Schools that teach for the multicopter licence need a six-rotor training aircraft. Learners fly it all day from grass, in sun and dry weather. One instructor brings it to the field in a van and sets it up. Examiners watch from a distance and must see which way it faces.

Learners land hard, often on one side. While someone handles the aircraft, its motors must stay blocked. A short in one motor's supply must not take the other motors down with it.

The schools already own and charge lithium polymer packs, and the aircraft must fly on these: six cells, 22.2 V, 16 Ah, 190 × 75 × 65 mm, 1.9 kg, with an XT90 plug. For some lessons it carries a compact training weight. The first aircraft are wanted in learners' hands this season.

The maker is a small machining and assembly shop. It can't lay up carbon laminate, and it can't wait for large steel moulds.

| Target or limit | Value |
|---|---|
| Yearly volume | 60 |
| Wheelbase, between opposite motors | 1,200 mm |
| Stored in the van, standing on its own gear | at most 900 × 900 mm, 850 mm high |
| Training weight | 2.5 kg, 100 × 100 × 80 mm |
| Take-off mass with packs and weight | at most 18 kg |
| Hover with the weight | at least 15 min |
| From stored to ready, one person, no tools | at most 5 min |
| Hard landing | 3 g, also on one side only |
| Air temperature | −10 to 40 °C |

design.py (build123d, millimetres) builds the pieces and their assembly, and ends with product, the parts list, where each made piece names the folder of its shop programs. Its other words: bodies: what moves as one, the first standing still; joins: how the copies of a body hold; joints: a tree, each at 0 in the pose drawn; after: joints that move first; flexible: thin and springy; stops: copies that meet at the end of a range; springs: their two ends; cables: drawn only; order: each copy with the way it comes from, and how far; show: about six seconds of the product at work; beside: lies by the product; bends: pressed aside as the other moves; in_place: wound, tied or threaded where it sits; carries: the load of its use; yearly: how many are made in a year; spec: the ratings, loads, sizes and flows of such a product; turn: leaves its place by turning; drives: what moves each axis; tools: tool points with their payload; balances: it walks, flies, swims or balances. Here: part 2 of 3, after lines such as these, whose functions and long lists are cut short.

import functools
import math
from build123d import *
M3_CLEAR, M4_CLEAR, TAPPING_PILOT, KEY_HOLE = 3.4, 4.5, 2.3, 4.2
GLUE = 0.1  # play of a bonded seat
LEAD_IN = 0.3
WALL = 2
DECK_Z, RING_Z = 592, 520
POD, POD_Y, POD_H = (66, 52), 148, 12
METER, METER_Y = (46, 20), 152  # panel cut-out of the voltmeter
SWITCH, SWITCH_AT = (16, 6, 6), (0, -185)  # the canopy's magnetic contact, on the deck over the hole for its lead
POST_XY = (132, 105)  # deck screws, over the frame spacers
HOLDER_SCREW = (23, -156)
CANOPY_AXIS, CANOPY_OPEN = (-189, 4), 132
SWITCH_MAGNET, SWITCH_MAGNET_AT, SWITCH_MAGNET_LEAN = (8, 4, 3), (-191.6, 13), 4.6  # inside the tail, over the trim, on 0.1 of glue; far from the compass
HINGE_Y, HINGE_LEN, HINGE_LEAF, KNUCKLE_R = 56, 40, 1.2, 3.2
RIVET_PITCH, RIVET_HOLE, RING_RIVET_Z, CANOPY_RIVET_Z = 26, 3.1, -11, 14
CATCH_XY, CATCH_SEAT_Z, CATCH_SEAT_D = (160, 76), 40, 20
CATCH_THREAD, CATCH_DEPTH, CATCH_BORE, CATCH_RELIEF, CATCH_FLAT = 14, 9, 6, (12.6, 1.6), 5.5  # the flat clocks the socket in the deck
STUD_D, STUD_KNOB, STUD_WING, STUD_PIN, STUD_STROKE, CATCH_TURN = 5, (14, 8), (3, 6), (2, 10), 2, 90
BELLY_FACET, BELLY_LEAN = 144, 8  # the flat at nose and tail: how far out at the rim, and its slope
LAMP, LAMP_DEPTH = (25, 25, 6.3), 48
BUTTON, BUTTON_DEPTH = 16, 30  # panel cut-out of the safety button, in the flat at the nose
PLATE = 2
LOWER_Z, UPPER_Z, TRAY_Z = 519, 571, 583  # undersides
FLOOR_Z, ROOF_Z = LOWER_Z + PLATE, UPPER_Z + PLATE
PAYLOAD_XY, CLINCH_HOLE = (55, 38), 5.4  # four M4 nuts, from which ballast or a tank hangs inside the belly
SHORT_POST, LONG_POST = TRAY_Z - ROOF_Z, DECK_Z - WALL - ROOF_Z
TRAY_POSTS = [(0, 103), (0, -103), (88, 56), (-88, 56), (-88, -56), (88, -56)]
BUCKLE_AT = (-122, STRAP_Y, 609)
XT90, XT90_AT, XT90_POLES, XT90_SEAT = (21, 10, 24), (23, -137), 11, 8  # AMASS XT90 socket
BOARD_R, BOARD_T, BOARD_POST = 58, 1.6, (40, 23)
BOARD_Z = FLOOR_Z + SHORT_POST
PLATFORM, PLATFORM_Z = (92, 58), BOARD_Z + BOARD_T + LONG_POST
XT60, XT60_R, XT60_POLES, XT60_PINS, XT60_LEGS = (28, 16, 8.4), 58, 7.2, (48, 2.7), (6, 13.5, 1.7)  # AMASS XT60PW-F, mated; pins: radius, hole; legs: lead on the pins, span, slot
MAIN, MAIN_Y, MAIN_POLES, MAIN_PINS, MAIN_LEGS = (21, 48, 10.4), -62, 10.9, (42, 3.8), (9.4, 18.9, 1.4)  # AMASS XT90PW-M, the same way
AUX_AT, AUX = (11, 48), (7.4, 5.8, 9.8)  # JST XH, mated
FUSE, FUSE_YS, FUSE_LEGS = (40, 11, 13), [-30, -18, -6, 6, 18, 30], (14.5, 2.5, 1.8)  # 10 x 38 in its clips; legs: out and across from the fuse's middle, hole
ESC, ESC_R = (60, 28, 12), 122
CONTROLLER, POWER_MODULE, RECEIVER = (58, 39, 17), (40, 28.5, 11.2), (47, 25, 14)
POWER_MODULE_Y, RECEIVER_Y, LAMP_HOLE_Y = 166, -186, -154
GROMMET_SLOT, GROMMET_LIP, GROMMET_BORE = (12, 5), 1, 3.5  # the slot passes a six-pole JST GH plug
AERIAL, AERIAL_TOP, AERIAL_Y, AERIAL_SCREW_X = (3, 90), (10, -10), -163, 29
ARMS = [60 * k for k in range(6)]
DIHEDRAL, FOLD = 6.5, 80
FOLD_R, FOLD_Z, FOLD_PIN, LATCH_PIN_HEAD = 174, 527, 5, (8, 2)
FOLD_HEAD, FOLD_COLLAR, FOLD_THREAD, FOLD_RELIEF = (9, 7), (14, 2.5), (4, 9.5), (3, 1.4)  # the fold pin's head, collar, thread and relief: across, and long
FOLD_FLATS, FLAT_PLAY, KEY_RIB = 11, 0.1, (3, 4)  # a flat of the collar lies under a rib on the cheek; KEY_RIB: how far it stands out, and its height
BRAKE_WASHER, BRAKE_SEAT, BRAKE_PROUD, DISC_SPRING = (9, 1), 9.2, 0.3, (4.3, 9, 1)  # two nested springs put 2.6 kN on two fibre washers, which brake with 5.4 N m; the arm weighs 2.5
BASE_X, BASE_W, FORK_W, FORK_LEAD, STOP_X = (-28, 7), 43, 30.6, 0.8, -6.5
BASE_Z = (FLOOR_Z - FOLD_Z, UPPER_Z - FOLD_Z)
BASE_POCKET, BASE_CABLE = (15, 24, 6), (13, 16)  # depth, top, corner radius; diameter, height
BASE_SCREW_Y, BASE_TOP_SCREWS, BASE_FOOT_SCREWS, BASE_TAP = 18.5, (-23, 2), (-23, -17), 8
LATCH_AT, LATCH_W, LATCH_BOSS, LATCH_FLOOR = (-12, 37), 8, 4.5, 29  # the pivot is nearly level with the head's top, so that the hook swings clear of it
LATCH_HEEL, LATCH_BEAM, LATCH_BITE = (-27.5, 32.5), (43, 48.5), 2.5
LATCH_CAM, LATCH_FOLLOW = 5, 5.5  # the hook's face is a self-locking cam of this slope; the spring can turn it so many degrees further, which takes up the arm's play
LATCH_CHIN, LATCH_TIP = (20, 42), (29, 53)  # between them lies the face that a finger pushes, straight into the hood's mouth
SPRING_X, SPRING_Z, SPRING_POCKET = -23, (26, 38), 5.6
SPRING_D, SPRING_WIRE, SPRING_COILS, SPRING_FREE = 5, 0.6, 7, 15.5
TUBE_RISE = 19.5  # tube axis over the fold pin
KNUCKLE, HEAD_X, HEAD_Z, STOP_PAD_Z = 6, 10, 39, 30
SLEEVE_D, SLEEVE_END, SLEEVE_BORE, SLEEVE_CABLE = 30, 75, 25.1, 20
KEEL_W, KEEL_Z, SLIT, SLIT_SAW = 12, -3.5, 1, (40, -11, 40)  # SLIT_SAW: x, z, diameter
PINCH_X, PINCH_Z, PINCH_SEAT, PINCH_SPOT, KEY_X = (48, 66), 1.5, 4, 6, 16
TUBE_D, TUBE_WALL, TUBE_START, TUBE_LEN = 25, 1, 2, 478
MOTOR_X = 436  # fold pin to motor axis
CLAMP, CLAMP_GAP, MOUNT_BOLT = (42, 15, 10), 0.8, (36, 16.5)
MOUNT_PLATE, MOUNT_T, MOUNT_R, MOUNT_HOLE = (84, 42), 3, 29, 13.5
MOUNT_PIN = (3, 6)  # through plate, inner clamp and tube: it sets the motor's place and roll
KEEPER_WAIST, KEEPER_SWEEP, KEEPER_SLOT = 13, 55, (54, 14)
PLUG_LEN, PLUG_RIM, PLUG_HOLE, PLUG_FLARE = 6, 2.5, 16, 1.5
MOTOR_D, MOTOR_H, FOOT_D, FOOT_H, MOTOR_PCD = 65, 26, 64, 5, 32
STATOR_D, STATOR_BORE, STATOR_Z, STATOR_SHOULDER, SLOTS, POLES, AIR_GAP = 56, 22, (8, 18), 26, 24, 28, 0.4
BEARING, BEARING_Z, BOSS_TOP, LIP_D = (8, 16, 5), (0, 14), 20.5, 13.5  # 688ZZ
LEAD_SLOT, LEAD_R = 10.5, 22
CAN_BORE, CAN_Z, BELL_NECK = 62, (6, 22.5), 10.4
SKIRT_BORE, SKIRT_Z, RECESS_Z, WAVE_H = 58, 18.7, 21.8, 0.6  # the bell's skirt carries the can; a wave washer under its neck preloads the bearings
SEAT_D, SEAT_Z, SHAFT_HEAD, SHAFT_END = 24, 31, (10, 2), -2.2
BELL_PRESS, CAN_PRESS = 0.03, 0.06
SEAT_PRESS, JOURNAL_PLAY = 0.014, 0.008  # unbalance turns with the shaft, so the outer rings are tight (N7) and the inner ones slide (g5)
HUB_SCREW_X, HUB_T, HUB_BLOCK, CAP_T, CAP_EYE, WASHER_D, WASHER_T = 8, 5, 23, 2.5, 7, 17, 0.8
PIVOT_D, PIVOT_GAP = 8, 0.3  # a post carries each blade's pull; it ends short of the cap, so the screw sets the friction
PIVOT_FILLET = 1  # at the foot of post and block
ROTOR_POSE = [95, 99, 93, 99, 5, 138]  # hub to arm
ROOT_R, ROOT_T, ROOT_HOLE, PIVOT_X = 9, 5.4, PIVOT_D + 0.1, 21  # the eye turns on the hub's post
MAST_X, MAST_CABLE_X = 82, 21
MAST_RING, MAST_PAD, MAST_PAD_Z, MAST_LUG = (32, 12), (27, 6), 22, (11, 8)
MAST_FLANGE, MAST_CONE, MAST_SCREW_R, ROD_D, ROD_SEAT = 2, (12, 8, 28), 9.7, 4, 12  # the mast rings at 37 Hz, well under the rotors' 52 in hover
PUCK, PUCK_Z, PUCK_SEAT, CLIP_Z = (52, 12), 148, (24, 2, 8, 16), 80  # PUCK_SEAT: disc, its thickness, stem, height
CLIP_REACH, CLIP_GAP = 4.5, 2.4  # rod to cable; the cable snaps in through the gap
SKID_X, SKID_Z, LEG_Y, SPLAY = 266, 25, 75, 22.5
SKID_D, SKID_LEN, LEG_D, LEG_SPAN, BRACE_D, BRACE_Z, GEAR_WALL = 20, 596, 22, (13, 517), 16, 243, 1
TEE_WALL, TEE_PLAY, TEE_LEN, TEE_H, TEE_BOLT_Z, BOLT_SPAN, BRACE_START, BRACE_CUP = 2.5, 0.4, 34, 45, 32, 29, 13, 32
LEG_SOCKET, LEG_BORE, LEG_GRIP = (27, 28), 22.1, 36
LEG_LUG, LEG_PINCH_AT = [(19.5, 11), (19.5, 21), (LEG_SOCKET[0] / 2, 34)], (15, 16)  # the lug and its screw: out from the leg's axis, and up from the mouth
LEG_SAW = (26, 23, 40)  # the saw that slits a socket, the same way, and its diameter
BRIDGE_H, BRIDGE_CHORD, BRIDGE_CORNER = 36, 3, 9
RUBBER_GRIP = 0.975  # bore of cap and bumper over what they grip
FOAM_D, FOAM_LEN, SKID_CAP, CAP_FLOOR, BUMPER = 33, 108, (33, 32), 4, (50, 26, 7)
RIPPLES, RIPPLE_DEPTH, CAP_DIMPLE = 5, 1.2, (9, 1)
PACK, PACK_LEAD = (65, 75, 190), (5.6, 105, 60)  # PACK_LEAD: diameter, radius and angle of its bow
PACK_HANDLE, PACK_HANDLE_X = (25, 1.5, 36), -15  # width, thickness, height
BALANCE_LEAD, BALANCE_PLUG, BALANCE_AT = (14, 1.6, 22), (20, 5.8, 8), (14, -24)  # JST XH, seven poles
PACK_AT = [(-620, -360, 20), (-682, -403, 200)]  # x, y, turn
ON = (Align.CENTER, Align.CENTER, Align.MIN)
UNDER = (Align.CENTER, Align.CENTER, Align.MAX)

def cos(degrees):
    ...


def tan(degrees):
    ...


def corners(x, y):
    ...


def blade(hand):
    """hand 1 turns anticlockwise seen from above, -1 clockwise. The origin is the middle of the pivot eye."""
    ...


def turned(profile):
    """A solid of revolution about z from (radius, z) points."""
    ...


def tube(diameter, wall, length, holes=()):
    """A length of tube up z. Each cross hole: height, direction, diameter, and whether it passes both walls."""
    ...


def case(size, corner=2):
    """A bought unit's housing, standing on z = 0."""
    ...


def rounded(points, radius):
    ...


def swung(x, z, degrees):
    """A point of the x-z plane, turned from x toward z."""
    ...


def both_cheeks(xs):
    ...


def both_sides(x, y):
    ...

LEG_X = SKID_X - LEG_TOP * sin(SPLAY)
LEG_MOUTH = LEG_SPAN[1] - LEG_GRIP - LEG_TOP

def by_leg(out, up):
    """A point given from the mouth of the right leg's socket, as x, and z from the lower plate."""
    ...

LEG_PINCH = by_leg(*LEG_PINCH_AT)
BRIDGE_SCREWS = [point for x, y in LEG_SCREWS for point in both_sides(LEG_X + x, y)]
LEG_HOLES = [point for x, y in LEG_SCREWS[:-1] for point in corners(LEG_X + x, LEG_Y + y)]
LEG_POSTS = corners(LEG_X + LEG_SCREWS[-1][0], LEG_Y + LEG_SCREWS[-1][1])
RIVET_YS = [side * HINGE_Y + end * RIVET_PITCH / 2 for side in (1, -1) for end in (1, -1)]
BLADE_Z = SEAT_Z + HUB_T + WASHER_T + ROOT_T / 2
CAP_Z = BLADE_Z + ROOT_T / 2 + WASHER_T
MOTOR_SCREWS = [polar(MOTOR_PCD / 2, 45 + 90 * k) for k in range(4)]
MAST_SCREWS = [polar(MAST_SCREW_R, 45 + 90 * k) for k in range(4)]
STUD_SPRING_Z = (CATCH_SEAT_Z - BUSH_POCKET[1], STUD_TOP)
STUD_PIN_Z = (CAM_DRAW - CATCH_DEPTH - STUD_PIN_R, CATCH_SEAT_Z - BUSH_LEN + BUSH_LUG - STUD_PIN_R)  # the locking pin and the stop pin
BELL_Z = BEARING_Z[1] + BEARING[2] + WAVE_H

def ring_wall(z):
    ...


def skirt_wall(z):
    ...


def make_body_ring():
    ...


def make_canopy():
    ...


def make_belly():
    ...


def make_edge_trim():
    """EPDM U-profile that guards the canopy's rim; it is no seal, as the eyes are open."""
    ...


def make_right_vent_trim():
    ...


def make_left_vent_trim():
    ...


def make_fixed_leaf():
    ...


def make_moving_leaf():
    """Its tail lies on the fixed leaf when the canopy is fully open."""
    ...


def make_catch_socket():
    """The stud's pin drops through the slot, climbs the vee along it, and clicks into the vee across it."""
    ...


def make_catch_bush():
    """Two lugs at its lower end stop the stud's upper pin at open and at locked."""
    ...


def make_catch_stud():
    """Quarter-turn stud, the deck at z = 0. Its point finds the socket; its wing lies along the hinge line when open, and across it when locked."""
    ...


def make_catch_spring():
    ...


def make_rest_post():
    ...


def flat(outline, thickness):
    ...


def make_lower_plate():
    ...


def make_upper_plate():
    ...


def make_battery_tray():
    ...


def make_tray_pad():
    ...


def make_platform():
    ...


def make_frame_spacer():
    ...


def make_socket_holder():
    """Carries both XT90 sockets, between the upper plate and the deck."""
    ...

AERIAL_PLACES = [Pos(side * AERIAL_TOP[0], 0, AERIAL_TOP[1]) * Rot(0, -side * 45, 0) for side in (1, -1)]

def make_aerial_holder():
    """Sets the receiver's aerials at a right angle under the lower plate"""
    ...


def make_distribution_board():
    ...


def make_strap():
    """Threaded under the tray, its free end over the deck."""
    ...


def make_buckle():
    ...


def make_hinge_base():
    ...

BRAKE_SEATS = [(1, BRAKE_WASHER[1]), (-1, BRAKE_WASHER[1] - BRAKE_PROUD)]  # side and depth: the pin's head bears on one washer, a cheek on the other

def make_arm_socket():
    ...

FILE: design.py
def latch_outline():
    """A hook whose cam draws the socket's head against the base, a ramp that lifts it as the arm rises, and a sloping face for the finger.
    With the arm folded, its heel lies against the upper plate's underside"""
    (x, z), (under, over) = LATCH_AT, LATCH_BEAM
    edge = swung(HEAD_X, HEAD_Z, DIHEDRAL)
    cam_r, (dx, dz) = math.dist(edge, LATCH_AT), swung(edge[0] - x, edge[1] - z, LATCH_CAM)
    bite, cam_top = [(edge[0] - dx + math.sqrt(cam_r ** 2 - (h - edge[1] + dz) ** 2), h) for h in (edge[1] - LATCH_BITE, under)]
    heel = [(x + u, z + v) for u, v in (swung(reach, BASE_Z[1] - z, LATCH_FOLLOW) for reach in (LATCH_HEEL[0] - x + 1, -2))]
    throat = [cam_top, (x + LATCH_BOSS, under)]
    hollows, crown = [*throat, heel[1], (14, over)], (LATCH_TIP[0] - 4, LATCH_TIP[1])
    with BuildSketch() as latch:
        with BuildLine():
            Polyline((x, z - LATCH_BOSS), LATCH_HEEL, *heel, (x + 2, over), hollows[3], crown, LATCH_TIP, LATCH_CHIN, (bite[0] + 2, bite[1] + 0.2), bite)
            ThreePointArc(bite, edge, cam_top)
            Polyline(*throat, (x + LATCH_BOSS, z))
            RadiusArc((x + LATCH_BOSS, z), (x, z - LATCH_BOSS), LATCH_BOSS)
        make_face()
        for points, radius in ((hollows, 1.6), ([LATCH_TIP], 1), ([LATCH_CHIN], 4)):
            fillet([v for v in latch.vertices() if any(math.dist((v.X, v.Y), p) < 0.01 for p in points)], radius)
    return latch.face()


def make_latch():
    with BuildPart() as latch:
        extrude(Plane.XZ * latch_outline(), LATCH_W / 2, both=True)
        with Locations((LATCH_AT[0], 0, LATCH_AT[1])):
            Cylinder(FOLD_PIN / 2, LATCH_W, rotation=(90, 0, 0), mode=Mode.SUBTRACT)
        with Locations((SPRING_X, 0, SPRING_Z[1])):
            Cylinder(SPRING_POCKET / 2, 10, align=UNDER, mode=Mode.SUBTRACT)
    return latch.part


def make_latch_spring():
    return tube(SPRING_D, SPRING_WIRE, SPRING_Z[1] - SPRING_Z[0])


PIN_GROOVE = -BASE_W - 0.05
FOLD_SHOULDER = 1 - (SLEEVE_D + BASE_W) / 2  # the fold pin's shank ends inside the cheek, so that the nut never seats on it


def latch_pin_shank(stock=0.0):
    """The ground length of the pin, from its lead-in to its head, as (radius, z)."""
    r = FOLD_PIN / 2 - 0.02 + stock
    return [(r, PIN_GROOVE - 2.25 + LEAD_IN + stock), (r, 0)]


def make_latch_pin(stock=0.0):
    """Grooved for a DIN 6799 clip, size 4"""
    ((r, start), _), head, tip = latch_pin_shank(stock), LATCH_PIN_HEAD[0] / 2, PIN_GROOVE - 2.25
    groove = [(r, PIN_GROOVE - 0.75), (2, PIN_GROOVE - 0.75), (2, PIN_GROOVE), (r, PIN_GROOVE)]
    return turned([(0, tip), (r - stock - LEAD_IN, tip), (r, start), *groove, (r, 0), (head, 0), (head, LATCH_PIN_HEAD[1]), (0, LATCH_PIN_HEAD[1])])


def fold_pin_seats(stock=0.0):
    """The ground shank and head, as (radius, z)."""
    r, head = FOLD_PIN / 2 - 0.02 + stock, FOLD_HEAD[0] / 2 - 0.02 + stock
    return [(r, FOLD_SHOULDER + LEAD_IN + stock), (r, 0), (head, 0), (head, FOLD_HEAD[1])]


def fold_pin_blank(stock=0.0):
    seats, thread, neck, tip = fold_pin_seats(stock), FOLD_THREAD[0] / 2, FOLD_RELIEF[0] / 2, FOLD_SHOULDER - FOLD_THREAD[1]
    relief = [(thread, FOLD_SHOULDER - FOLD_RELIEF[1]), (neck, FOLD_SHOULDER - FOLD_RELIEF[1]), (neck, FOLD_SHOULDER), (seats[0][0] - stock - LEAD_IN, FOLD_SHOULDER)]
    collar, top = FOLD_COLLAR[0] / 2, FOLD_HEAD[1] + FOLD_COLLAR[1]
    return turned([(0, tip), (thread - 0.5, tip), (thread, tip + 0.5), *relief, *seats, (collar, FOLD_HEAD[1]), (collar, top), (0, top)])


def make_fold_pin():
    """Its head slides in one cheek, and its nut draws the socket against the other, so that the arm stays where it is let go.
    The collar's flats keep it from turning with the arm. Hardened: a hand on the folded arm puts 2.5 kN on it"""
    with BuildPart() as pin:
        add(fold_pin_blank())
        with Locations([(0, side * (FOLD_FLATS + FOLD_COLLAR[0]) / 2, FOLD_HEAD[1]) for side in (1, -1)]):
            Box(FOLD_COLLAR[0], FOLD_COLLAR[0], FOLD_COLLAR[1], align=ON, mode=Mode.SUBTRACT)
    return pin.part


# ======== Arm and motor mount
ARM_HOLES = [(KEY_X - TUBE_START, 0, KEY_HOLE, False), (MOTOR_X - MOUNT_BOLT[0] - TUBE_START, 180, MOUNT_PIN[0] + 0.1, False)]
MAST_HOLE_X = round(MAST_X + MAST_CABLE_X + TUBE_D / 2 * tan(DIHEDRAL), 1)


def make_arm_tube():
    return tube(TUBE_D, TUBE_WALL, TUBE_LEN, ARM_HOLES)


def mast_slot():
    """The way in for the puck's lead and its plug, on top of the tube."""
    return Plane((-TUBE_D / 2, 0, MAST_HOLE_X - TUBE_START), x_dir=(0, 0, 1), z_dir=(-1, 0, 0)) * SlotOverall(*GROMMET_SLOT).face()


def make_mast_arm_tube():
    slot = mast_slot()
    with BuildPart() as part:
        add(make_arm_tube())
        extrude(slot, TUBE_D / 4, dir=(1, 0, 0), mode=Mode.SUBTRACT)
    return part.part


def make_tube_plug():
    """A ring that keeps the motor's leads off the tube's edge."""
    r, rim, bore = TUBE_D / 2 - TUBE_WALL - GLUE / 2, TUBE_D / 2, PLUG_HOLE / 2
    return turned([(bore, -PLUG_LEN), (r - 0.5, -PLUG_LEN), (r, 0.5 - PLUG_LEN), (r, 0), (rim, 0), (rim, PLUG_RIM), (bore + PLUG_FLARE, PLUG_RIM), (bore, PLUG_RIM - PLUG_FLARE)])


def clamp_outline():
    with BuildSketch() as clamp:
        with Locations((0, CLAMP_GAP / 2)):
            Rectangle(CLAMP[0], CLAMP[1] - CLAMP_GAP / 2, align=(Align.CENTER, Align.MIN))
        chamfer(clamp.vertices().group_by(Axis.Y)[-1], 1)
        Circle(TUBE_D / 2, mode=Mode.SUBTRACT)
    return clamp.face()


def make_clamp_half():
    with BuildPart() as clamp:
        extrude(clamp_outline(), CLAMP[2] / 2, both=True)
        with Locations(both_sides(MOUNT_BOLT[1], 0)):
            Cylinder(M3_CLEAR / 2, CLAMP[0], rotation=(90, 0, 0), mode=Mode.SUBTRACT)
        Cylinder(MOUNT_PIN[0] / 2, CLAMP[0], rotation=(90, 0, 0), mode=Mode.SUBTRACT)
    return clamp.part


def motor_plate_outline():
    with BuildSketch() as plate:
        RectangleRounded(*MOUNT_PLATE, 4)
        Circle(MOUNT_R)
        Circle(MOUNT_HOLE / 2, mode=Mode.SUBTRACT)  # its rim holds the lower bearing in
        with Locations((-MOUNT_BOLT[0], 0)):
            Circle(MOUNT_PIN[0] / 2 + 0.1, mode=Mode.SUBTRACT)
        with Locations(corners(*MOUNT_BOLT) + MOTOR_SCREWS):
            Circle(M3_CLEAR / 2, mode=Mode.SUBTRACT)
    return plate.face()


def keeper_outline():
    with BuildSketch() as keeper:
        RectangleRounded(*MOUNT_PLATE, 4)
        with Locations((0, KEEPER_WAIST + KEEPER_SWEEP), (0, -KEEPER_WAIST - KEEPER_SWEEP)):
            Circle(KEEPER_SWEEP, mode=Mode.SUBTRACT)
        SlotOverall(*KEEPER_SLOT, mode=Mode.SUBTRACT)
        with Locations(corners(*MOUNT_BOLT)):
            Circle(M3_CLEAR / 2, mode=Mode.SUBTRACT)
    return keeper.face()


def make_motor_plate():
    return flat(motor_plate_outline(), MOUNT_T)


def make_keeper_plate():
    return flat(keeper_outline(), PLATE)


# ======== Motor and propeller
def make_motor_base():
    seat, lip, boss = (BEARING[1] - SEAT_PRESS) / 2, BEARING_Z[1] + BEARING[2], (STATOR_BORE - GLUE / 2) / 2
    with BuildPart() as base:
        add(turned([(seat + LEAD_IN, 0), (FOOT_D / 2, 0), (FOOT_D / 2, FOOT_H - 1), (FOOT_D / 2 - 1, FOOT_H), (STATOR_SHOULDER / 2, FOOT_H),
                    (STATOR_SHOULDER / 2, STATOR_Z[0]), (boss, STATOR_Z[0]), (boss, BOSS_TOP - 0.5), (boss - 0.5, BOSS_TOP),
                    (LIP_D / 2, BOSS_TOP), (LIP_D / 2, lip), (seat, lip), (seat, LEAD_IN)]))
        with Locations(MOTOR_SCREWS):
            Hole(1.5)
        with BuildSketch():
            SlotCenterPoint((FOOT_D / 2, 0), (LEAD_R, 0), LEAD_SLOT)
        extrude(amount=FOOT_H, mode=Mode.SUBTRACT)
    return base.part


def make_stator():
    """Laminated, with a coil on each tooth; the terminal hangs into the base's slot."""
    z0, z1 = STATOR_Z
    with BuildPart() as stator:
        with BuildSketch(Plane.XY.offset(z0)):
            Circle(STATOR_D / 2)
            with PolarLocations(STATOR_D / 2, SLOTS, 180 / SLOTS):
                Rectangle(4, 1.6, mode=Mode.SUBTRACT)
            Circle(STATOR_BORE / 2, mode=Mode.SUBTRACT)
        extrude(amount=z1 - z0)
        with BuildSketch(Plane.XY.offset(z0 - 2.2)):
            with PolarLocations(21.5, SLOTS):
                Rectangle(9, 4)
        extrude(amount=z1 - z0 + 4.4)
        with Locations((LEAD_R + 1, 0, 0.2)):
            Box(4, LEAD_SLOT - 0.8, z0, align=ON)
    return stator.part


def make_magnet_ring():
    with BuildPart() as ring:
        with BuildSketch(Plane.XY.offset(CAN_Z[0])):
            Circle(MOTOR_D / 2)
            Circle(CAN_BORE / 2, mode=Mode.SUBTRACT)
        extrude(amount=CAN_Z[1] - CAN_Z[0])
        with BuildSketch(Plane.XY.offset(STATOR_Z[0] - 0.5)):
            with PolarLocations(STATOR_D / 2 + AIR_GAP, POLES):
                Rectangle(3, 5.2, align=(Align.MIN, Align.CENTER))
        extrude(amount=STATOR_Z[1] - STATOR_Z[0] + 1)
    return ring.part


def bell_blank():
    bore, skirt, rim = BEARING[0] / 2, (CAN_BORE + CAN_PRESS) / 2, MOTOR_D / 2
    return turned([(bore, SKIRT_Z), (skirt - LEAD_IN, SKIRT_Z), (skirt, SKIRT_Z + 2 * LEAD_IN), (skirt, CAN_Z[1]), (rim, CAN_Z[1]), (rim, MOTOR_H - 0.8), (rim - 0.8, MOTOR_H),
                   (SEAT_D / 2, MOTOR_H), (SEAT_D / 2, SEAT_Z), (bore + LEAD_IN, SEAT_Z), (bore, SEAT_Z - LEAD_IN)])


def make_bell():
    """The can is pressed on its skirt with retaining compound, up to the shoulder, before the rotor goes over the stator. In frost the bond carries the torque."""
    with BuildPart() as bell:
        add(bell_blank())
        with BuildSketch(Plane.XY.offset(SKIRT_Z)):
            Circle(SKIRT_BORE / 2)
            Circle(BELL_NECK / 2, mode=Mode.SUBTRACT)
        extrude(amount=RECESS_Z - SKIRT_Z, mode=Mode.SUBTRACT)
        Cylinder(BELL_NECK / 2, BELL_Z, align=ON, mode=Mode.SUBTRACT)
        with Locations(both_sides(HUB_SCREW_X, 0)):
            Hole(1.5)
    return bell.part


def shaft_seats(stock=0.0):
    """The ground seats of the bearings and of the bell, as (radius, z)."""
    journal, seat = (BEARING[0] - JOURNAL_PLAY) / 2 + stock, (BEARING[0] + BELL_PRESS) / 2 + stock
    return [(journal, SHAFT_END + LEAD_IN + stock), (journal, BELL_Z - WAVE_H), (seat, BELL_Z), (seat, SEAT_Z)]


def make_motor_shaft(stock=0.0):
    """Its head centres the hub and carries the thrust; grooved for a DIN 6799 clip, size 6"""
    (tip, *seats), head, top = shaft_seats(stock), SHAFT_HEAD[0] / 2 - 0.03, SEAT_Z + SHAFT_HEAD[1]
    groove = [(tip[0], -0.75), (3, -0.75), (3, 0), (tip[0], 0)]
    return turned([(0, SHAFT_END), (tip[0] - stock - LEAD_IN, SHAFT_END), tip, *groove, *seats, (head, SEAT_Z), (head, top), (0, top)])


def make_bearing_spacer():
    return tube(BEARING[1] - 0.1, (BEARING[1] - 0.1 - LIP_D) / 2, BEARING_Z[1] - BEARING[2])


def make_outer_ring():
    """With its row of balls, and its shields, which lie 0.3 below the faces."""
    r, w = BEARING[1] / 2, BEARING[2]
    balls = [(5.35, w / 2 + 0.8), (4.85, w / 2 + 0.8), (4.85, w / 2 - 0.8), (5.35, w / 2 - 0.8)]
    return turned([(r, 0), (r, w), (6.7, w), (6.7, w - 0.3), (5.35, w - 0.3), *balls, (5.35, 0.3), (6.7, 0.3), (6.7, 0)])


def make_inner_ring():
    r, w = BEARING[0] / 2, BEARING[2]
    race = [(5.3, w / 2 - 0.82), (4.83, w / 2 - 0.82), (4.83, w / 2 + 0.82), (5.3, w / 2 + 0.82)]
    return turned([(r, 0), (5.3, 0), *race, (5.3, w), (r, w)])


def make_wave_washer():
    return tube(BELL_NECK, (BELL_NECK - BEARING[0] - 0.2) / 2, WAVE_H)


def hub_outline():
    with BuildSketch() as hub:
        SlotCenterToCenter(2 * PIVOT_X, 2 * ROOT_R)
    return hub.face()


def make_hub_bar():
    with BuildPart() as bar:
        extrude(hub_outline(), HUB_T)
        Box(HUB_BLOCK, 2 * ROOT_R, CAP_Z - SEAT_Z, align=ON)
        with Locations(both_sides(PIVOT_X, 0)):
            Cylinder(PIVOT_D / 2, CAP_Z - SEAT_Z - PIVOT_GAP, align=ON)
        seats = bar.faces().filter_by(Plane.XY).group_by(Axis.Z)[1]
        fillet([*seats.edges().filter_by(Axis.Y), *(seat.inner_wires()[0].edge() for seat in seats)], PIVOT_FILLET)
        Cylinder(SHAFT_HEAD[0] / 2, SHAFT_HEAD[1] + 0.3, align=ON, mode=Mode.SUBTRACT)
        with Locations(both_sides(HUB_SCREW_X, 0)):
            Hole(M3_CLEAR / 2)
        with Locations(both_sides(PIVOT_X, 0)):
            Hole(2)
    return bar.part


def hub_cap_outline():
    with BuildSketch() as cap:
        add(hub_outline())
        Circle(CAP_EYE / 2, mode=Mode.SUBTRACT)
        with Locations(both_sides(HUB_SCREW_X, 0)):
            Circle(M3_CLEAR / 2, mode=Mode.SUBTRACT)
        with Locations(both_sides(PIVOT_X, 0)):
            Circle(M4_CLEAR / 2, mode=Mode.SUBTRACT)
    return cap.face()


def make_hub_cap():
    return flat(hub_cap_outline(), CAP_T)


def make_blade_washer():
    return tube(WASHER_D, (WASHER_D - PIVOT_D) / 2 - PIVOT_FILLET, WASHER_T)


def make_cw_blade():
    return blade(-1)


def make_ccw_blade():
    return blade(1)


# ======== Mast
MAST_LEVEL = Rot(0, DIHEDRAL, 0)  # stands the mast plumb on the rising arm
MAST_PINCH_Z = -MAST_RING[0] / 2 - 3.5


def make_mast_clamp():
    with BuildPart() as clamp:
        with BuildSketch(Plane.YZ):
            Circle(MAST_RING[0] / 2)
            Rectangle(MAST_LUG[0], MAST_RING[0] / 2 + MAST_LUG[1], align=(Align.CENTER, Align.MAX))
            Rectangle(MAST_PAD[0] * 2 / 3, MAST_PAD_Z - 3, align=(Align.CENTER, Align.MIN))
            Circle(TUBE_D / 2 + 0.05, mode=Mode.SUBTRACT)
            Rectangle(1.2, MAST_RING[0], align=(Align.CENTER, Align.MAX), mode=Mode.SUBTRACT)
        extrude(amount=MAST_RING[1] / 2, both=True)
        with Locations(MAST_LEVEL * Pos(0, 0, MAST_PAD_Z)):
            Cylinder(MAST_PAD[0] / 2, MAST_PAD[1], align=UNDER)
            with Locations(MAST_SCREWS):
                Hole(0.85, MAST_PAD[1])
        with Locations((0, 0, MAST_PINCH_Z)):
            Cylinder(M3_CLEAR / 2, MAST_LUG[0], rotation=(90, 0, 0), mode=Mode.SUBTRACT)
    return clamp.part


def make_mast_foot():
    base, top, height = MAST_CONE[0] / 2, MAST_CONE[1] / 2, MAST_CONE[2]
    with BuildPart() as foot:
        add(turned([(0, 0), (MAST_PAD[0] / 2, 0), (MAST_PAD[0] / 2, MAST_FLANGE), (base, MAST_FLANGE), (base, height / 2), (top, height), (0, height)]))
        with Locations((0, 0, height)):
            Hole((ROD_D + GLUE) / 2, ROD_SEAT)
        with Locations(MAST_SCREWS):
            Hole(1.2)
    return foot.part


ROD_Z = (MAST_PAD_Z + MAST_CONE[2] - ROD_SEAT, PUCK_Z - PUCK_SEAT[3] + ROD_SEAT)


def make_mast_rod():
    with BuildPart() as rod:
        Cylinder(ROD_D / 2, ROD_Z[1] - ROD_Z[0], align=ON)
    return rod.part


def make_puck_seat():
    disc, thickness, stem, height = PUCK_SEAT
    with BuildPart() as seat:
        add(turned([(0, 0), (disc / 2, 0), (disc / 2, thickness), (stem / 2, thickness), (stem / 2, height), (0, height)]))
        with Locations((0, 0, height)):
            Hole((ROD_D + GLUE) / 2, ROD_SEAT)
    return seat.part


def make_puck():
    with BuildPart() as puck:
        Cylinder(PUCK[0] / 2, PUCK[1], align=ON)
        fillet(puck.edges().sort_by(Axis.Z)[-1], 6)
        fillet(puck.edges().sort_by(Axis.Z)[0], 2)
    return puck.part


def make_cable_clip():
    with BuildPart() as clip:
        with BuildSketch():
            SlotCenterPoint((CLIP_REACH / 2, 0), (0, 0), ROD_D + 2.5)
            Circle(ROD_D / 2, mode=Mode.SUBTRACT)
            with Locations((CLIP_REACH, 0)):
                Circle(1.7, mode=Mode.SUBTRACT)
                Rectangle(ROD_D, CLIP_GAP, align=(Align.MIN, Align.CENTER), mode=Mode.SUBTRACT)
        extrude(amount=20)
    return clip.part


# ======== Landing gear
LEG_CROSS_HOLES = [(z - LEG_SPAN[0], direction, M3_CLEAR, True) for z, direction in ((TEE_BOLT_Z, 90), (BRACE_Z, 0))]
SKID_HOLES = [(SKID_LEN / 2 + y, 0, M3_CLEAR, True) for y in (-LEG_Y, LEG_Y)]
BRACE_LEN = 2 * (LEG_Y - BRACE_START)


def make_leg():
    return tube(LEG_D, GEAR_WALL, LEG_SPAN[1] - LEG_SPAN[0], LEG_CROSS_HOLES)


def make_skid():
    return tube(SKID_D, GEAR_WALL, SKID_LEN, SKID_HOLES)


def make_brace():
    return tube(BRACE_D, GEAR_WALL, BRACE_LEN)


def bridge_outline():
    """From the tail, its top on z = 0: a socket for a left and a right leg, tied by two chords that take the legs' spread"""
    half = LEG_SOCKET[0] / 2
    socket = [by_leg(*point) for point in ((-half, 0), (half, 0), *LEG_LUG)]

    def inner(depth):
        return LEG_X - half / cos(SPLAY) + depth * tan(SPLAY), -depth

    def whole(right):
        return right + [(-x, z) for x, z in right[::-1]]

    with BuildSketch() as bridge:
        Polygon(*whole([inner(BRIDGE_H), *socket, (LEG_X + half / cos(SPLAY), 0)]), align=None)
        fillet([v for v in bridge.vertices() if any(abs(v.Y - z) < 1e-6 for z in (-BRIDGE_H, socket[-1][1]))], BRIDGE_CORNER)
        add(rounded(whole([inner(BRIDGE_H - BRIDGE_CHORD), inner(BRIDGE_CHORD)]), BRIDGE_CORNER), mode=Mode.SUBTRACT)
    return bridge.face()


def leg_slit(side):
    """The way of the saw's centre, up beside a leg, as two points (x, z)."""
    out, up, _ = LEG_SAW
    return [(side * x, z) for x, z in (by_leg(out, along) for along in (-LEG_GRIP, up))]


def make_leg_bridge():
    """Each socket is slit on its outer side; a screw across the slit draws it shut. The leg stands on the bore's floor."""
    with BuildPart() as bridge:
        extrude(Plane.XZ * bridge_outline(), LEG_SOCKET[1] / 2, both=True)
        with Locations([Pos(side * LEG_X, 0, 0) * Rot(0, -side * SPLAY, 0) * Pos(0, 0, LEG_MOUTH) * Rot(180, 0, 0) for side in (1, -1)]):
            CounterSinkHole(LEG_BORE / 2, LEG_BORE / 2 + 0.5, LEG_GRIP, 90)
        for diameter, reach in ((4, LEG_SOCKET[1]), (M4_CLEAR, -LEG_SOCKET[1])):
            with BuildSketch(Plane.XZ):
                with Locations(both_sides(*LEG_PINCH)):
                    Circle(diameter / 2)
            extrude(amount=reach, mode=Mode.SUBTRACT)
        with BuildSketch(Plane.XZ):
            for side in (1, -1):
                SlotCenterPoint(*leg_slit(side), LEG_SAW[2])
        extrude(amount=SLIT / 2, both=True, mode=Mode.SUBTRACT)
        with Locations(BRIDGE_SCREWS):
            Hole(2, BASE_TAP)
    return bridge.part


def tee(through_d, cup_d, cup_floor, cup_top, bolts):
    """A sleeve along y and a cup up z, with a flat boss at each end of each cross bolt."""
    with BuildPart() as part:
        Cylinder(through_d / 2 + TEE_WALL, TEE_LEN, rotation=(90, 0, 0))
        Cylinder(cup_d / 2 + TEE_WALL, cup_top, align=ON)
        with Locations(bolts):
            Cylinder(4, BOLT_SPAN)
            Cylinder(M3_CLEAR / 2, BOLT_SPAN, mode=Mode.SUBTRACT)
        with Locations((0, 0, cup_top)):
            CounterSinkHole((cup_d + TEE_PLAY) / 2, cup_d / 2 + 0.8, cup_top - cup_floor, 90)
        for end in (1, -1):
            with Locations(Plane((0, end * TEE_LEN / 2, 0), z_dir=(0, end, 0))):
                CounterSinkHole((through_d + TEE_PLAY) / 2, through_d / 2 + 0.8, TEE_LEN, 90)
    return part.part


def make_skid_tee():
    return tee(SKID_D, LEG_D, LEG_SPAN[0], TEE_H, [Rot(0, 90, 0), Pos(0, 0, TEE_BOLT_Z) * Rot(90, 0, 0)])


def make_brace_tee():
    return tee(LEG_D, BRACE_D, BRACE_START, BRACE_CUP, [Rot(0, 90, 0)])


def make_skid_sleeve():
    r, pitch = FOAM_D / 2 - RIPPLE_DEPTH, FOAM_LEN / RIPPLES
    with BuildPart() as sleeve:
        with BuildSketch(Plane.XZ):
            with BuildLine():
                Polyline((r, FOAM_LEN), (SKID_D / 2, FOAM_LEN), (SKID_D / 2, 0), (r, 0))
                for k in range(RIPPLES):
                    ThreePointArc((r, k * pitch), (FOAM_D / 2, (k + 0.5) * pitch), (r, (k + 1) * pitch))
            make_face()
        revolve(axis=Axis.Z)
    return sleeve.part


def make_skid_cap():
    with BuildPart() as cap:
        Cylinder(SKID_CAP[0] / 2, SKID_CAP[1], align=ON)
        fillet(cap.edges().sort_by(Axis.Z)[-1], 3)
        Cylinder(RUBBER_GRIP * SKID_D / 2, SKID_CAP[1] - CAP_FLOOR, align=ON, mode=Mode.SUBTRACT)
        with Locations((0, 0, SKID_CAP[1])):
            Hole(CAP_DIMPLE[0] / 2, CAP_DIMPLE[1])
    return cap.part


def make_bumper():
    with BuildPart() as bumper:
        Cylinder(BUMPER[0] / 2, BUMPER[1], align=ON)
        fillet(bumper.edges().filter_by(GeomType.CIRCLE), BUMPER[2])
        Hole(RUBBER_GRIP * SKID_CAP[0] / 2)
    return bumper.part


# ======== Bought units and standard parts
def make_speed_controller():
    with BuildPart() as unit:
        add(case(ESC))
        with Locations((0, 0, ESC[2])):
            with GridLocations(0, 4, 1, 6):
                Box(ESC[0] - 12, 2, 2.5, align=UNDER, mode=Mode.SUBTRACT)
    return unit.part


def panel_unit(cut_out, bezel, height, depth):
    with BuildPart() as unit:
        add(case((cut_out[0] + 2 * bezel, cut_out[1] + 2 * bezel, height), 1.5))
        with Locations((0, 0, -depth)):
            add(case((cut_out[0] - 0.2, cut_out[1] - 0.2, depth), 2.5))
    return unit.part


def make_lamp():
    with BuildPart() as lamp:
        add(case(LAMP, 3))
        with Locations((0, 0, LAMP[2] - 2)):
            Sphere(3.5)
    return lamp.part


def make_pack_socket():
    with BuildPart() as socket:
        add(case(XT90, 1.5))
        with BuildSketch(Plane.XY.offset(XT90[2])):
            RectangleRounded(XT90[0] - 2.4, XT90[1] - 2.4, 1)
            with Locations(both_sides(XT90_POLES / 2, 0)):
                Circle(2.25, mode=Mode.SUBTRACT)
        extrude(amount=-10, mode=Mode.SUBTRACT)
    return socket.part


def make_pack_lead():
    d, radius, angle = PACK_LEAD
    with BuildPart() as lead:
        with BuildSketch():
            Circle(d / 2)
        revolve(axis=Axis((radius, 0, 0), (0, 1, 0)), revolution_arc=angle)
    return lead.part

def make_pack_handle():
    width, thickness, height = PACK_HANDLE
    with BuildPart() as handle:
        with BuildSketch(Plane.YZ):
            Ellipse(PACK[1] / 2, height)
            Ellipse(PACK[1] / 2 - thickness, height - thickness, mode=Mode.SUBTRACT)
            Rectangle(PACK[1], height, align=(Align.CENTER, Align.MIN), mode=Mode.INTERSECT)
        extrude(amount=width / 2, both=True)
    return handle.part


def make_balance_lead():
    with BuildPart() as lead:
        Box(*BALANCE_LEAD, align=ON)
        with Locations((0, 0, BALANCE_LEAD[2])):
            add(case(BALANCE_PLUG, 0.5))
    return lead.part


def make_aerial():
    with BuildPart() as aerial:
        Cylinder(AERIAL[0] / 2, AERIAL[1], align=UNDER)
    return aerial.part


def screw(d, length, head_d, head_h, key, crown):
    """The head bears on z = 0, the shank points down."""
    with BuildPart() as part:
        add(turned([(0, -length), (d / 2, -length), (d / 2, 0), (head_d / 2, 0), (head_d / 2, head_h * (1 - crown)), (head_d / 2 - head_h * crown, head_h), (0, head_h)]))
        with BuildSketch(Plane.XY.offset(head_h)):
            RegularPolygon(key / 2, 6, major_radius=False)
        extrude(amount=-head_h / 2, mode=Mode.SUBTRACT)
    return part.part


@functools.cache
def cap_screw(length):
    return screw(3, length, 5.5, 3, 2.5, 0.1)


@functools.cache
def button_screw(d, length):
    return screw(d, length, 1.9 * d, 0.55 * d, 0.62 * d, 0.8)


@functools.cache
def tapping_screw(d, length):
    return screw(d, length, 1.9 * d, 0.83 * d, 0.6 * d, 0.4)


def hexagon(across, height, bore, stud=0, bore_depth=None):
    """A nut or a standoff on z = 0."""
    with BuildPart() as part:
        with BuildSketch():
            RegularPolygon(across / 2, 6, major_radius=False)
        extrude(amount=height)
        with Locations((0, 0, height)):
            Hole(bore / 2, bore_depth or height)
        if stud:
            Cylinder(bore / 2, stud, align=UNDER)
    return part.part


def make_clinch_nut():
    return turned([(2, -0.9), (CLINCH_HOLE / 2, -0.9), (CLINCH_HOLE / 2, 0), (3.95, 0), (3.95, 2), (2, 2)])


def e_clip(groove, outside):
    """Open toward +x."""
    with BuildPart() as clip:
        with BuildSketch():
            Circle(outside / 2)
            Circle(groove / 2, mode=Mode.SUBTRACT)
            Rectangle(outside, 0.85 * groove, align=(Align.MIN, Align.CENTER), mode=Mode.SUBTRACT)
        extrude(amount=0.7)
    return clip.part


def spring_pin(d, length):
    """ISO 8752, drawn as it presses on its hole."""
    return tube(d + 0.04, d / 5, length)


def washer(bore, outside, thickness):
    return tube(outside, (outside - bore) / 2, thickness)


def make_rivet():
    grip = WALL + HINGE_LEAF
    return turned([(0, 1.5), (1.5, 1.2), (2.6, 0.05), (1.5, 0.05), (1.5, -grip - 0.05), (2.6, -grip - 0.05), (1.5, -grip - 1.2), (0, -grip - 1.5)])


def make_cable_bush():
    r, length = (BASE_CABLE[0] - GLUE) / 2, STOP_X - BASE_X[0] - BASE_POCKET[0]
    return turned([(r - 0.8, -1), (r + 1, -1), (r + 1, 0), (r, 0), (r, length - 0.8), (r - 0.3, length - 0.5), (r - 0.8, length - 0.5)])


def make_socket_bush():
    """Lines the socket's cable hole; its flange lies inside the tube's end"""
    r, length = (SLEEVE_CABLE - GLUE) / 2, 5
    return turned([(r - 1.5, 1.5), (r + 1.2, 1.5), (r + 1.2, 0), (r, 0), (r, -length), (r - 0.7, -length), (r - 1.5, 0.8 - length)])


def make_grommet():
    """Slit, to go round its lead; for 2 mm sheet, whose underside lies at z = 0"""
    length, width = GROMMET_SLOT
    with BuildPart() as grommet:
        with BuildSketch():
            SlotOverall(length, width)
        extrude(amount=PLATE)
        for z, way in ((0, -1), (PLATE, 1)):
            with BuildSketch(Plane.XY.offset(z)):
                SlotOverall(length + 2 * GROMMET_LIP, width + 2 * GROMMET_LIP)
            extrude(amount=way * GROMMET_LIP, taper=35)
        Hole(GROMMET_BORE / 2)
    return grommet.part


# ======== Places
FLIP, ALONG_X, ALONG_Y = Rot(180, 0, 0), Rot(0, 90, 0), Rot(-90, 0, 0)
DECK = Pos(0, 0, DECK_Z)
HINGE_LINE = DECK * Pos(CANOPY_AXIS[0], 0, CANOPY_AXIS[1])
LID_LINE = HINGE_LINE * Rot(0, -CANOPY_OPEN, 0)
LID = LID_LINE * Pos(-CANOPY_AXIS[0], 0, -CANOPY_AXIS[1])
CATCHES = [LID * Pos(CATCH_XY[0], side * CATCH_XY[1], 0) for side in (1, -1)]
RESTS = [LID * Pos(-CATCH_XY[0], side * CATCH_XY[1], CATCH_SEAT_Z) for side in (1, -1)]
RING_RIVETS = [DECK * Pos(ring_wall(RING_RIVET_Z) - HINGE_LEAF, y, RING_RIVET_Z) * Rot(0, -90, 0) for y in RIVET_YS]
LID_RIVETS = [LID * Pos(skirt_wall(CANOPY_RIVET_Z) - HINGE_LEAF, y, CANOPY_RIVET_Z) * Rot(0, -90, 0) for y in RIVET_YS]
SECTORS = [Rot(0, 0, a) for a in ARMS]
BASES = [s * Pos(FOLD_R, 0, FOLD_Z) for s in SECTORS]
ROOTS = [b * Rot(0, -DIHEDRAL, 0) for b in BASES]
TUBES = [r * Pos(TUBE_START, 0, TUBE_RISE) * ALONG_X for r in ROOTS]
TIPS = [r * Pos(MOTOR_X, 0, TUBE_RISE) for r in ROOTS]
MOTORS = [t * Pos(0, 0, CLAMP[1] + MOUNT_T) for t in TIPS]
ROTORS = [m * Rot(0, 0, turn) for m, turn in zip(MOTORS, ROTOR_POSE)]
PIVOTS = [[r * Rot(0, 0, end) * Pos(PIVOT_X, 0, 0) for end in (0, 180)] for r in ROTORS]
MAST_SEAT = ROOTS[0] * Pos(MAST_X, 0, TUBE_RISE)
MAST = MAST_SEAT * MAST_LEVEL
SIDES = [Rot(0, 0, turn) * Pos(SKID_X, 0, SKID_Z) * Rot(0, -SPLAY, 0) for turn in (0, 180)]
LEGS = [s * Pos(0, y, 0) for s in SIDES for y in (-LEG_Y, LEG_Y)]
SKID_ENDS = [s * Rot(0, 0, turn) * Pos(0, SKID_LEN / 2 + CAP_FLOOR - SKID_CAP[1], 0) * ALONG_Y for s in SIDES for turn in (0, 180)]
GEAR_BOLTS = [[leg * Pos(0, 0, z) * turn for leg in LEGS] for z, turn in ((BRACE_Z, ALONG_X), (0, ALONG_X), (TEE_BOLT_Z, ALONG_Y))]
BRIDGES = [Rot(0, 0, turn) * Pos(0, LEG_Y, LOWER_Z) for turn in (0, 180)]
FOLD_PINS = [b * ALONG_Y for b in BASES]
LATCH_PINS = [b * Pos(LATCH_AT[0], 0, LATCH_AT[1]) * ALONG_Y for b in BASES]
ESCS = [s * Rot(0, 0, -30) * Pos(ESC_R, 0, FLOOR_Z) * Rot(0, 0, 90) for s in SECTORS]
LAMP_PLACE = Pos(0, LAMP_DEPTH * tan(BELLY_LEAN) - BELLY_FACET, LOWER_Z - LAMP_DEPTH) * Rot(90 + BELLY_LEAN, 0, 0)
BUTTON_PLACE = Rot(0, 0, 180) * Pos(0, BUTTON_DEPTH * tan(BELLY_LEAN) - BELLY_FACET, LOWER_Z - BUTTON_DEPTH) * Rot(90 + BELLY_LEAN, 0, 0)
AERIAL_HOLDER = Pos(0, AERIAL_Y, LOWER_Z)
PACKS = [Pos(x, y, 0) * Rot(0, 0, turn) for x, y, turn in PACK_AT]
PACK_TOPS = [p * Pos(10, 0, PACK[2]) for p in PACKS]
PACK_PLUGS = [p * Pos(PACK_LEAD[1], 0, 0) * Rot(0, PACK_LEAD[2], 0) * Pos(-PACK_LEAD[1], 0, 0) * Rot(0, 0, 90) for p in PACK_TOPS]
BOARD_TOP = BOARD_Z + BOARD_T
SOCKET_Z = ROOF_Z + LONG_POST - XT90_SEAT


def level(points, z, turn=Location()):
    return [Pos(x, y, z) * turn for x, y in points]


if __name__ == "__main__":
    def copies(piece, places):
        return [place * piece for place in places]

    def each(frames, places):
        return [frame * place for frame in frames for place in places]

    lock_nut = hexagon(5.5, 4, 3)
    gear_bolts = [place for row in GEAR_BOLTS for place in row]
    assembly = Compound(children=[
        Pos(0, 0, LOWER_Z) * make_lower_plate(),  # Lower plate-1
        Pos(0, 0, UPPER_Z) * make_upper_plate(),  # Upper plate-1
        DECK * make_body_ring(),  # Body ring-1
        Pos(0, 0, LOWER_Z) * FLIP * make_belly(),  # Belly-1
        *copies(make_frame_spacer(), level(corners(*POST_XY), FLOOR_Z)),  # Frame spacer
        *copies(make_clinch_nut(), level(corners(*PAYLOAD_XY), FLOOR_Z)),  # Payload nut
        *copies(button_screw(3, 12), level(corners(*POST_XY), LOWER_Z - WALL, FLIP)),  # Belly screw
        *copies(hexagon(5.5, LONG_POST, 3, 6, 7), level(corners(*POST_XY), ROOF_Z) + level(corners(*BOARD_POST), BOARD_TOP)),  # Long standoff
        *copies(hexagon(5.5, SHORT_POST, 3), level(TRAY_POSTS, ROOF_Z) + level(corners(*BOARD_POST), FLOOR_Z)),  # Short standoff
        *copies(button_screw(3, 8), level(corners(*POST_XY), DECK_Z)),  # Deck screw
        Pos(0, 0, TRAY_Z) * make_battery_tray(),  # Battery tray-1
        *copies(make_tray_pad(), [Pos(0, 0, TRAY_Z + PLATE) * Rot(0, 0, turn) for turn in (0, 180)]),  # Tray pad
        *copies(button_screw(3, 6), level(TRAY_POSTS, UPPER_Z, FLIP) + level(TRAY_POSTS, TRAY_Z + PLATE)),  # Tray screw
        Location() * make_strap(),  # Battery strap-1
        Pos(*BUCKLE_AT) * make_buckle(),  # Strap buckle-1
        Pos(0, 0, ROOF_Z) * make_socket_holder(),  # Socket holder-1
        *copies(make_pack_socket(), level(both_sides(*XT90_AT), SOCKET_Z)),  # Pack socket
        *copies(tapping_screw(2.9, 9.5), level(both_sides(*HOLDER_SCREW), UPPER_Z, FLIP) + level(both_sides(*HOLDER_SCREW), DECK_Z) + level(both_sides(AERIAL_SCREW_X, AERIAL_Y), FLOOR_Z)),  # Holder screw
        DECK * Pos(0, METER_Y, POD_H) * panel_unit(METER, 3, 1.5, 14),  # Voltmeter-1
        BUTTON_PLACE * panel_unit((BUTTON, BUTTON), 3, 1.5, 10),  # Safety button-1
        DECK * Pos(*SWITCH_AT, 0) * case(SWITCH, 1),  # Canopy switch-1
        LID * Pos(0, *SWITCH_MAGNET_AT) * Rot(-90 - SWITCH_MAGNET_LEAN, 0, 0) * case(SWITCH_MAGNET, 0.5),  # Switch magnet-1

        Pos(0, 0, BOARD_Z) * make_distribution_board(),  # Distribution board-1
        *copies(case(XT60, 1), each(SECTORS, [Pos(XT60_R, 0, BOARD_TOP)])),  # Controller plug
        *copies(case(AUX, 0.5), level(both_sides(*AUX_AT), BOARD_TOP)),  # Tap plug
        *copies(case(FUSE, 1), level([(0, y) for y in FUSE_YS], BOARD_TOP)),  # Fuse
        Pos(0, MAIN_Y, BOARD_TOP) * case(MAIN, 1),  # Main plug-1
        *copies(button_screw(3, 6), level(corners(*BOARD_POST), LOWER_Z, FLIP) + level(corners(*BOARD_POST), PLATFORM_Z + PLATE)),  # Stack screw
        Pos(0, 0, PLATFORM_Z) * make_platform(),  # Platform-1
        Pos(0, 0, PLATFORM_Z + PLATE) * case(CONTROLLER, 3),  # Flight controller-1
        *copies(make_speed_controller(), ESCS),  # Speed controller
        Pos(0, POWER_MODULE_Y, FLOOR_Z) * case(POWER_MODULE),  # Power module-1
        Pos(0, RECEIVER_Y, FLOOR_Z) * case(RECEIVER),  # Receiver-1
        AERIAL_HOLDER * make_aerial_holder(),  # Aerial holder-1
        *copies(make_aerial(), each([AERIAL_HOLDER], AERIAL_PLACES)),  # Aerial
        LAMP_PLACE * make_lamp(),  # Status lamp-1
        *copies(make_grommet(), [Pos(0, LAMP_HOLE_Y, LOWER_Z), ROOTS[0] * Pos(MAST_HOLE_X, 0, TUBE_RISE + TUBE_D / 2 - PLATE)]),  # Grommet

        LID * make_canopy(),  # Canopy-1
        LID * make_edge_trim(),  # Edge trim-1
        LID * make_right_vent_trim(),  # Right vent trim-1
        LID * make_left_vent_trim(),  # Left vent trim-1
        *copies(make_fixed_leaf(), [HINGE_LINE * Pos(0, y, 0) for y in (HINGE_Y, -HINGE_Y)]),  # Fixed leaf
        *copies(make_moving_leaf(), [LID_LINE * Pos(0, y, 0) for y in (HINGE_Y, -HINGE_Y)]),  # Moving leaf
        *copies(make_rivet(), RING_RIVETS + LID_RIVETS),  # Hinge rivet
        *copies(make_catch_socket(), level(corners(*CATCH_XY), DECK_Z)),  # Catch socket
        *copies(hexagon(21, 7, CATCH_THREAD), level(corners(*CATCH_XY), DECK_Z - WALL, FLIP)),  # Catch nut
        *copies(make_catch_bush(), each(CATCHES, [Pos(0, 0, CATCH_SEAT_Z)])),  # Catch bush
        *copies(make_catch_stud(), CATCHES),  # Catch stud
        *copies(make_catch_spring(), each(CATCHES, [Pos(0, 0, STUD_SPRING_Z[0])])),  # Catch spring
        *copies(spring_pin(*STUD_PIN), each(CATCHES, [Pos(0, -STUD_PIN[1] / 2, z) * ALONG_Y for z in STUD_PIN_Z])),  # Catch pin
        *copies(make_rest_post(), RESTS),  # Rest post

        *copies(make_hinge_base(), BASES),  # Hinge base
        *copies(button_screw(3, 8), each(BASES, level(both_cheeks(BASE_FOOT_SCREWS), BASE_Z[0] - PLATE, FLIP))),  # Foot screw
        *copies(button_screw(3, 8), each(BASES, level(both_cheeks(BASE_TOP_SCREWS), BASE_Z[1] + PLATE))),  # Roof screw
        *copies(make_cable_bush(), each(BASES, [Pos(BASE_X[0] + BASE_POCKET[0], 0, BASE_CABLE[1]) * ALONG_X])),  # Cable bush
        *copies(make_fold_pin(), each(FOLD_PINS, [Pos(0, 0, SLEEVE_D / 2)])),  # Fold pin
        *copies(washer(FOLD_PIN + 0.1, *BRAKE_WASHER), each(FOLD_PINS, [turn * Pos(0, 0, SLEEVE_D / 2 - depth) for turn, (_, depth) in zip((Location(), FLIP), BRAKE_SEATS)])),  # Brake washer
        *copies(washer(*DISC_SPRING), each(FOLD_PINS, [FLIP * Pos(0, 0, BASE_W / 2 + k * DISC_SPRING[2]) for k in (0, 1)])),  # Disc spring
        *copies(hexagon(7, 5, FOLD_THREAD[0]), each(FOLD_PINS, [FLIP * Pos(0, 0, BASE_W / 2 + 2 * DISC_SPRING[2])])),  # Fold nut
        *copies(make_latch_pin(), each(LATCH_PINS, [Pos(0, 0, BASE_W / 2)])),  # Latch pin
        *copies(e_clip(4, 9), each(LATCH_PINS, [Pos(0, 0, -BASE_W / 2 - 0.78) * Rot(0, 0, 90)])),  # Fold clip
        *copies(make_latch(), BASES),  # Latch
        *copies(make_latch_spring(), each(BASES, [Pos(SPRING_X, 0, SPRING_Z[0])])),  # Latch spring
        *copies(make_arm_socket(), ROOTS),  # Arm socket
        *copies(make_socket_bush(), TUBES),  # Socket bush
        *copies(cap_screw(12), each(ROOTS, [Pos(x, -PINCH_SEAT, PINCH_Z) * Rot(90, 0, 0) for x in PINCH_X])),  # Pinch screw
        *copies(button_screw(4, 12), each(ROOTS, [Pos(KEY_X, 0, KEEL_Z) * FLIP])),  # Key screw
        TUBES[0] * make_mast_arm_tube(),  # Mast arm tube-1
        *copies(make_arm_tube(), TUBES[1:]),  # Arm tube
        *copies(make_tube_plug(), each(TUBES, [Pos(0, 0, TUBE_LEN)])),  # Tube plug
        *copies(make_clamp_half(), each(TIPS, [turn * Pos(x, 0, 0) * Plane.YZ.location for turn in (Location(), FLIP) for x in (MOUNT_BOLT[0], -MOUNT_BOLT[0])])),  # Clamp half
        *copies(make_motor_plate(), each(TIPS, [Pos(0, 0, CLAMP[1])])),  # Motor plate
        *copies(spring_pin(*MOUNT_PIN), each(TIPS, [Pos(-MOUNT_BOLT[0], 0, TUBE_D / 2 - TUBE_WALL)])),  # Mount pin
        *copies(make_keeper_plate(), each(TIPS, [Pos(0, 0, -CLAMP[1] - PLATE)])),  # Keeper plate
        *copies(cap_screw(40), each(MOTORS, level(corners(*MOUNT_BOLT), 0))),  # Mount bolt
        *copies(lock_nut, each(TIPS, level(corners(*MOUNT_BOLT), -CLAMP[1] - PLATE, FLIP))),  # Mount nut

        *copies(make_motor_base(), MOTORS),  # Motor base
        *copies(button_screw(3, 8), each(MOTORS, level(MOTOR_SCREWS, -MOUNT_T, FLIP))),  # Motor screw
        *copies(make_stator(), MOTORS),  # Stator
        *copies(make_outer_ring(), each(MOTORS, [Pos(0, 0, z) for z in BEARING_Z])),  # Bearing outer ring
        *copies(make_inner_ring(), each(ROTORS, [Pos(0, 0, z) for z in BEARING_Z])),  # Bearing inner ring
        *copies(make_bearing_spacer(), each(MOTORS, [Pos(0, 0, BEARING[2])])),  # Bearing spacer
        *copies(make_wave_washer(), each(ROTORS, [Pos(0, 0, BELL_Z - WAVE_H)])),  # Wave washer
        *copies(make_magnet_ring(), ROTORS),  # Magnet ring
        *copies(make_bell(), ROTORS),  # Bell
        *copies(make_motor_shaft(), ROTORS),  # Motor shaft
        *copies(e_clip(6, 12), each(ROTORS, [Pos(0, 0, -0.73)])),  # Shaft clip
        *copies(make_hub_bar(), each(ROTORS, [Pos(0, 0, SEAT_Z)])),  # Hub bar
        *copies(make_hub_cap(), each(ROTORS, [Pos(0, 0, CAP_Z)])),  # Hub cap
        *copies(button_screw(3, 20), each(ROTORS, level(both_sides(HUB_SCREW_X, 0), CAP_Z + CAP_T))),  # Hub screw
        *copies(button_screw(4, 14), each(sum(PIVOTS, []), [Pos(0, 0, CAP_Z + CAP_T)])),  # Blade screw
        *copies(make_blade_washer(), each(sum(PIVOTS, []), [Pos(0, 0, SEAT_Z + HUB_T), Pos(0, 0, CAP_Z - WASHER_T)])),  # Blade washer
        *copies(make_cw_blade(), each(sum(PIVOTS[0::2], []), [Pos(0, 0, BLADE_Z)])),  # CW blade
        *copies(make_ccw_blade(), each(sum(PIVOTS[1::2], []), [Pos(0, 0, BLADE_Z)])),  # CCW blade

        MAST_SEAT * make_mast_clamp(),  # Mast clamp-1
        MAST_SEAT * Pos(0, -MAST_LUG[0] / 2, MAST_PINCH_Z) * Rot(90, 0, 0) * cap_screw(16),  # Mast pinch screw-1
        MAST_SEAT * Pos(0, MAST_LUG[0] / 2, MAST_PINCH_Z) * ALONG_Y * lock_nut,  # Mast nut-1
        MAST * Pos(0, 0, MAST_PAD_Z) * make_mast_foot(),  # Mast foot-1
        *copies(tapping_screw(2.2, 6.5), each([MAST], level(MAST_SCREWS, MAST_PAD_Z + MAST_FLANGE))),  # Mast screw
        MAST * Pos(0, 0, ROD_Z[0]) * make_mast_rod(),  # Mast rod-1
        MAST * Pos(0, 0, CLIP_Z) * Rot(0, 0, -90) * make_cable_clip(),  # Cable clip-1
        MAST * Pos(0, 0, PUCK_Z) * FLIP * make_puck_seat(),  # Puck seat-1
        MAST * Pos(0, 0, PUCK_Z) * make_puck(),  # Satellite puck-1

        *copies(make_leg_bridge(), BRIDGES),  # Leg bridge
        *copies(button_screw(4, 8), level(LEG_HOLES, FLOOR_Z)),  # Bridge screw
        *copies(hexagon(7, UPPER_Z - FLOOR_Z, 4, 8, 10), level(LEG_POSTS, FLOOR_Z)),  # Leg post
        *copies(button_screw(4, 8), level(LEG_POSTS, ROOF_Z)),  # Post screw
        *copies(button_screw(4, 25), each(BRIDGES, [Pos(x, LEG_SOCKET[1] / 2, z) * ALONG_Y for x, z in both_sides(*LEG_PINCH)])),  # Leg screw
        *copies(make_leg(), each(LEGS, [Pos(0, 0, LEG_SPAN[0])])),  # Leg
        *copies(make_brace_tee(), [s * Pos(0, 0, BRACE_Z) * Rot(0, 0, turn) * Pos(0, -LEG_Y, 0) * ALONG_Y for s in SIDES for turn in (0, 180)]),  # Brace tee
        *copies(make_brace(), each(SIDES, [Pos(0, -BRACE_LEN / 2, BRACE_Z) * ALONG_Y])),  # Brace
        *copies(make_skid_tee(), LEGS),  # Skid tee
        *copies(make_skid(), each(SIDES, [Pos(0, -SKID_LEN / 2, 0) * ALONG_Y])),  # Skid
        *copies(button_screw(3, 35), each(gear_bolts, [Pos(0, 0, BOLT_SPAN / 2)])),  # Gear bolt
        *copies(lock_nut, each(gear_bolts, [Pos(0, 0, -BOLT_SPAN / 2) * FLIP])),  # Gear nut
        *copies(make_skid_sleeve(), each(SKID_ENDS, [Pos(0, 0, -FOAM_LEN)])),  # Skid sleeve
        *copies(make_skid_cap(), SKID_ENDS),  # Skid cap
        *copies(make_bumper(), each(SKID_ENDS, [Pos(0, 0, 2)])),  # Bumper

        *copies(case(PACK, 6), PACKS),  # Pack
        *copies(make_pack_lead(), each(PACK_TOPS, [Pos(0, XT90_POLES / 2, 0)])),  # Pack plus lead
        *copies(make_pack_lead(), each(PACK_TOPS, [Pos(0, -XT90_POLES / 2, 0)])),  # Pack minus lead
        *copies(case(XT90, 1.5), PACK_PLUGS),  # Pack plug
        *copies(make_pack_handle(), each(PACKS, [Pos(PACK_HANDLE_X, 0, PACK[2])])),  # Pack handle
        *copies(make_balance_lead(), each(PACKS, [Pos(*BALANCE_AT, PACK[2])])),  # Balance lead
    ])


# ======== The product
def spot(place, x=0, y=0, z=0):
    return [round(v, 3) for v in (place * Pos(x, y, z)).position]


def way(place, x, y, z):
    return [round(v, 6) for v in ((place * Pos(x, y, z)).position - place.position).normalized()]


def named(piece, first, count=1):
    return [f"{piece}-{first + k + 1}" for k in range(count)]


def of_arm(k, counts):
    """The copies of each piece that belong to arm k."""
    return [name for piece, count in counts.items() for name in named(piece, k * count, count)]


def arm_tube(k):
    return f"Arm tube-{k}" if k else "Mast arm tube-1"


def blade_of(k, end):
    return f"{'CCW' if k % 2 else 'CW'} blade-{k // 2 * 2 + end + 1}"


def made(name, material, finish, **more):
    return {name: {"folder": name.lower().replace(" ", "_"), "material": material, "finish": finish, **more}}


def unit(name, finish, grams, material="ABS", **more):
    return {"bought": name, "finish": finish, "material": material, "grams": grams, **more}


def thread(d, male, start, end):
    return {"male": male, "d": d, "pitch": {3: 0.5, 4: 0.7}[d], "from": [0, 0, start], "to": [0, 0, end]}


def put(names, place=Location(), direction=(0, 0, 1), travel=40):
    return {"put": [names] if isinstance(names, str) else names, "from": way(place, *direction), "travel": travel}


def run(body, place, points, radius):
    """A cable's way along straights with round bends, as points with their directions."""
    points = [Vector(p) for p in points]
    marks = [(points[0], points[1] - points[0])]
    for a, b, c in zip(points, points[1:], points[2:]):
        come, go = (b - a).normalized(), (c - b).normalized()
        half = come.get_angle(go) / 2
        marks += [(b - come * radius * tan(half), come), (b + (go - come).normalized() * radius * (1 / cos(half) - 1), come + go), (b + go * radius * tan(half), go)]
    marks.append((points[-1], points[-1] - points[-2]))
    return [[body, spot(place, *p), way(place, *d)] for k, (p, d) in enumerate(marks) if k == 0 or (p - marks[k - 1][0]).length > 0.5]
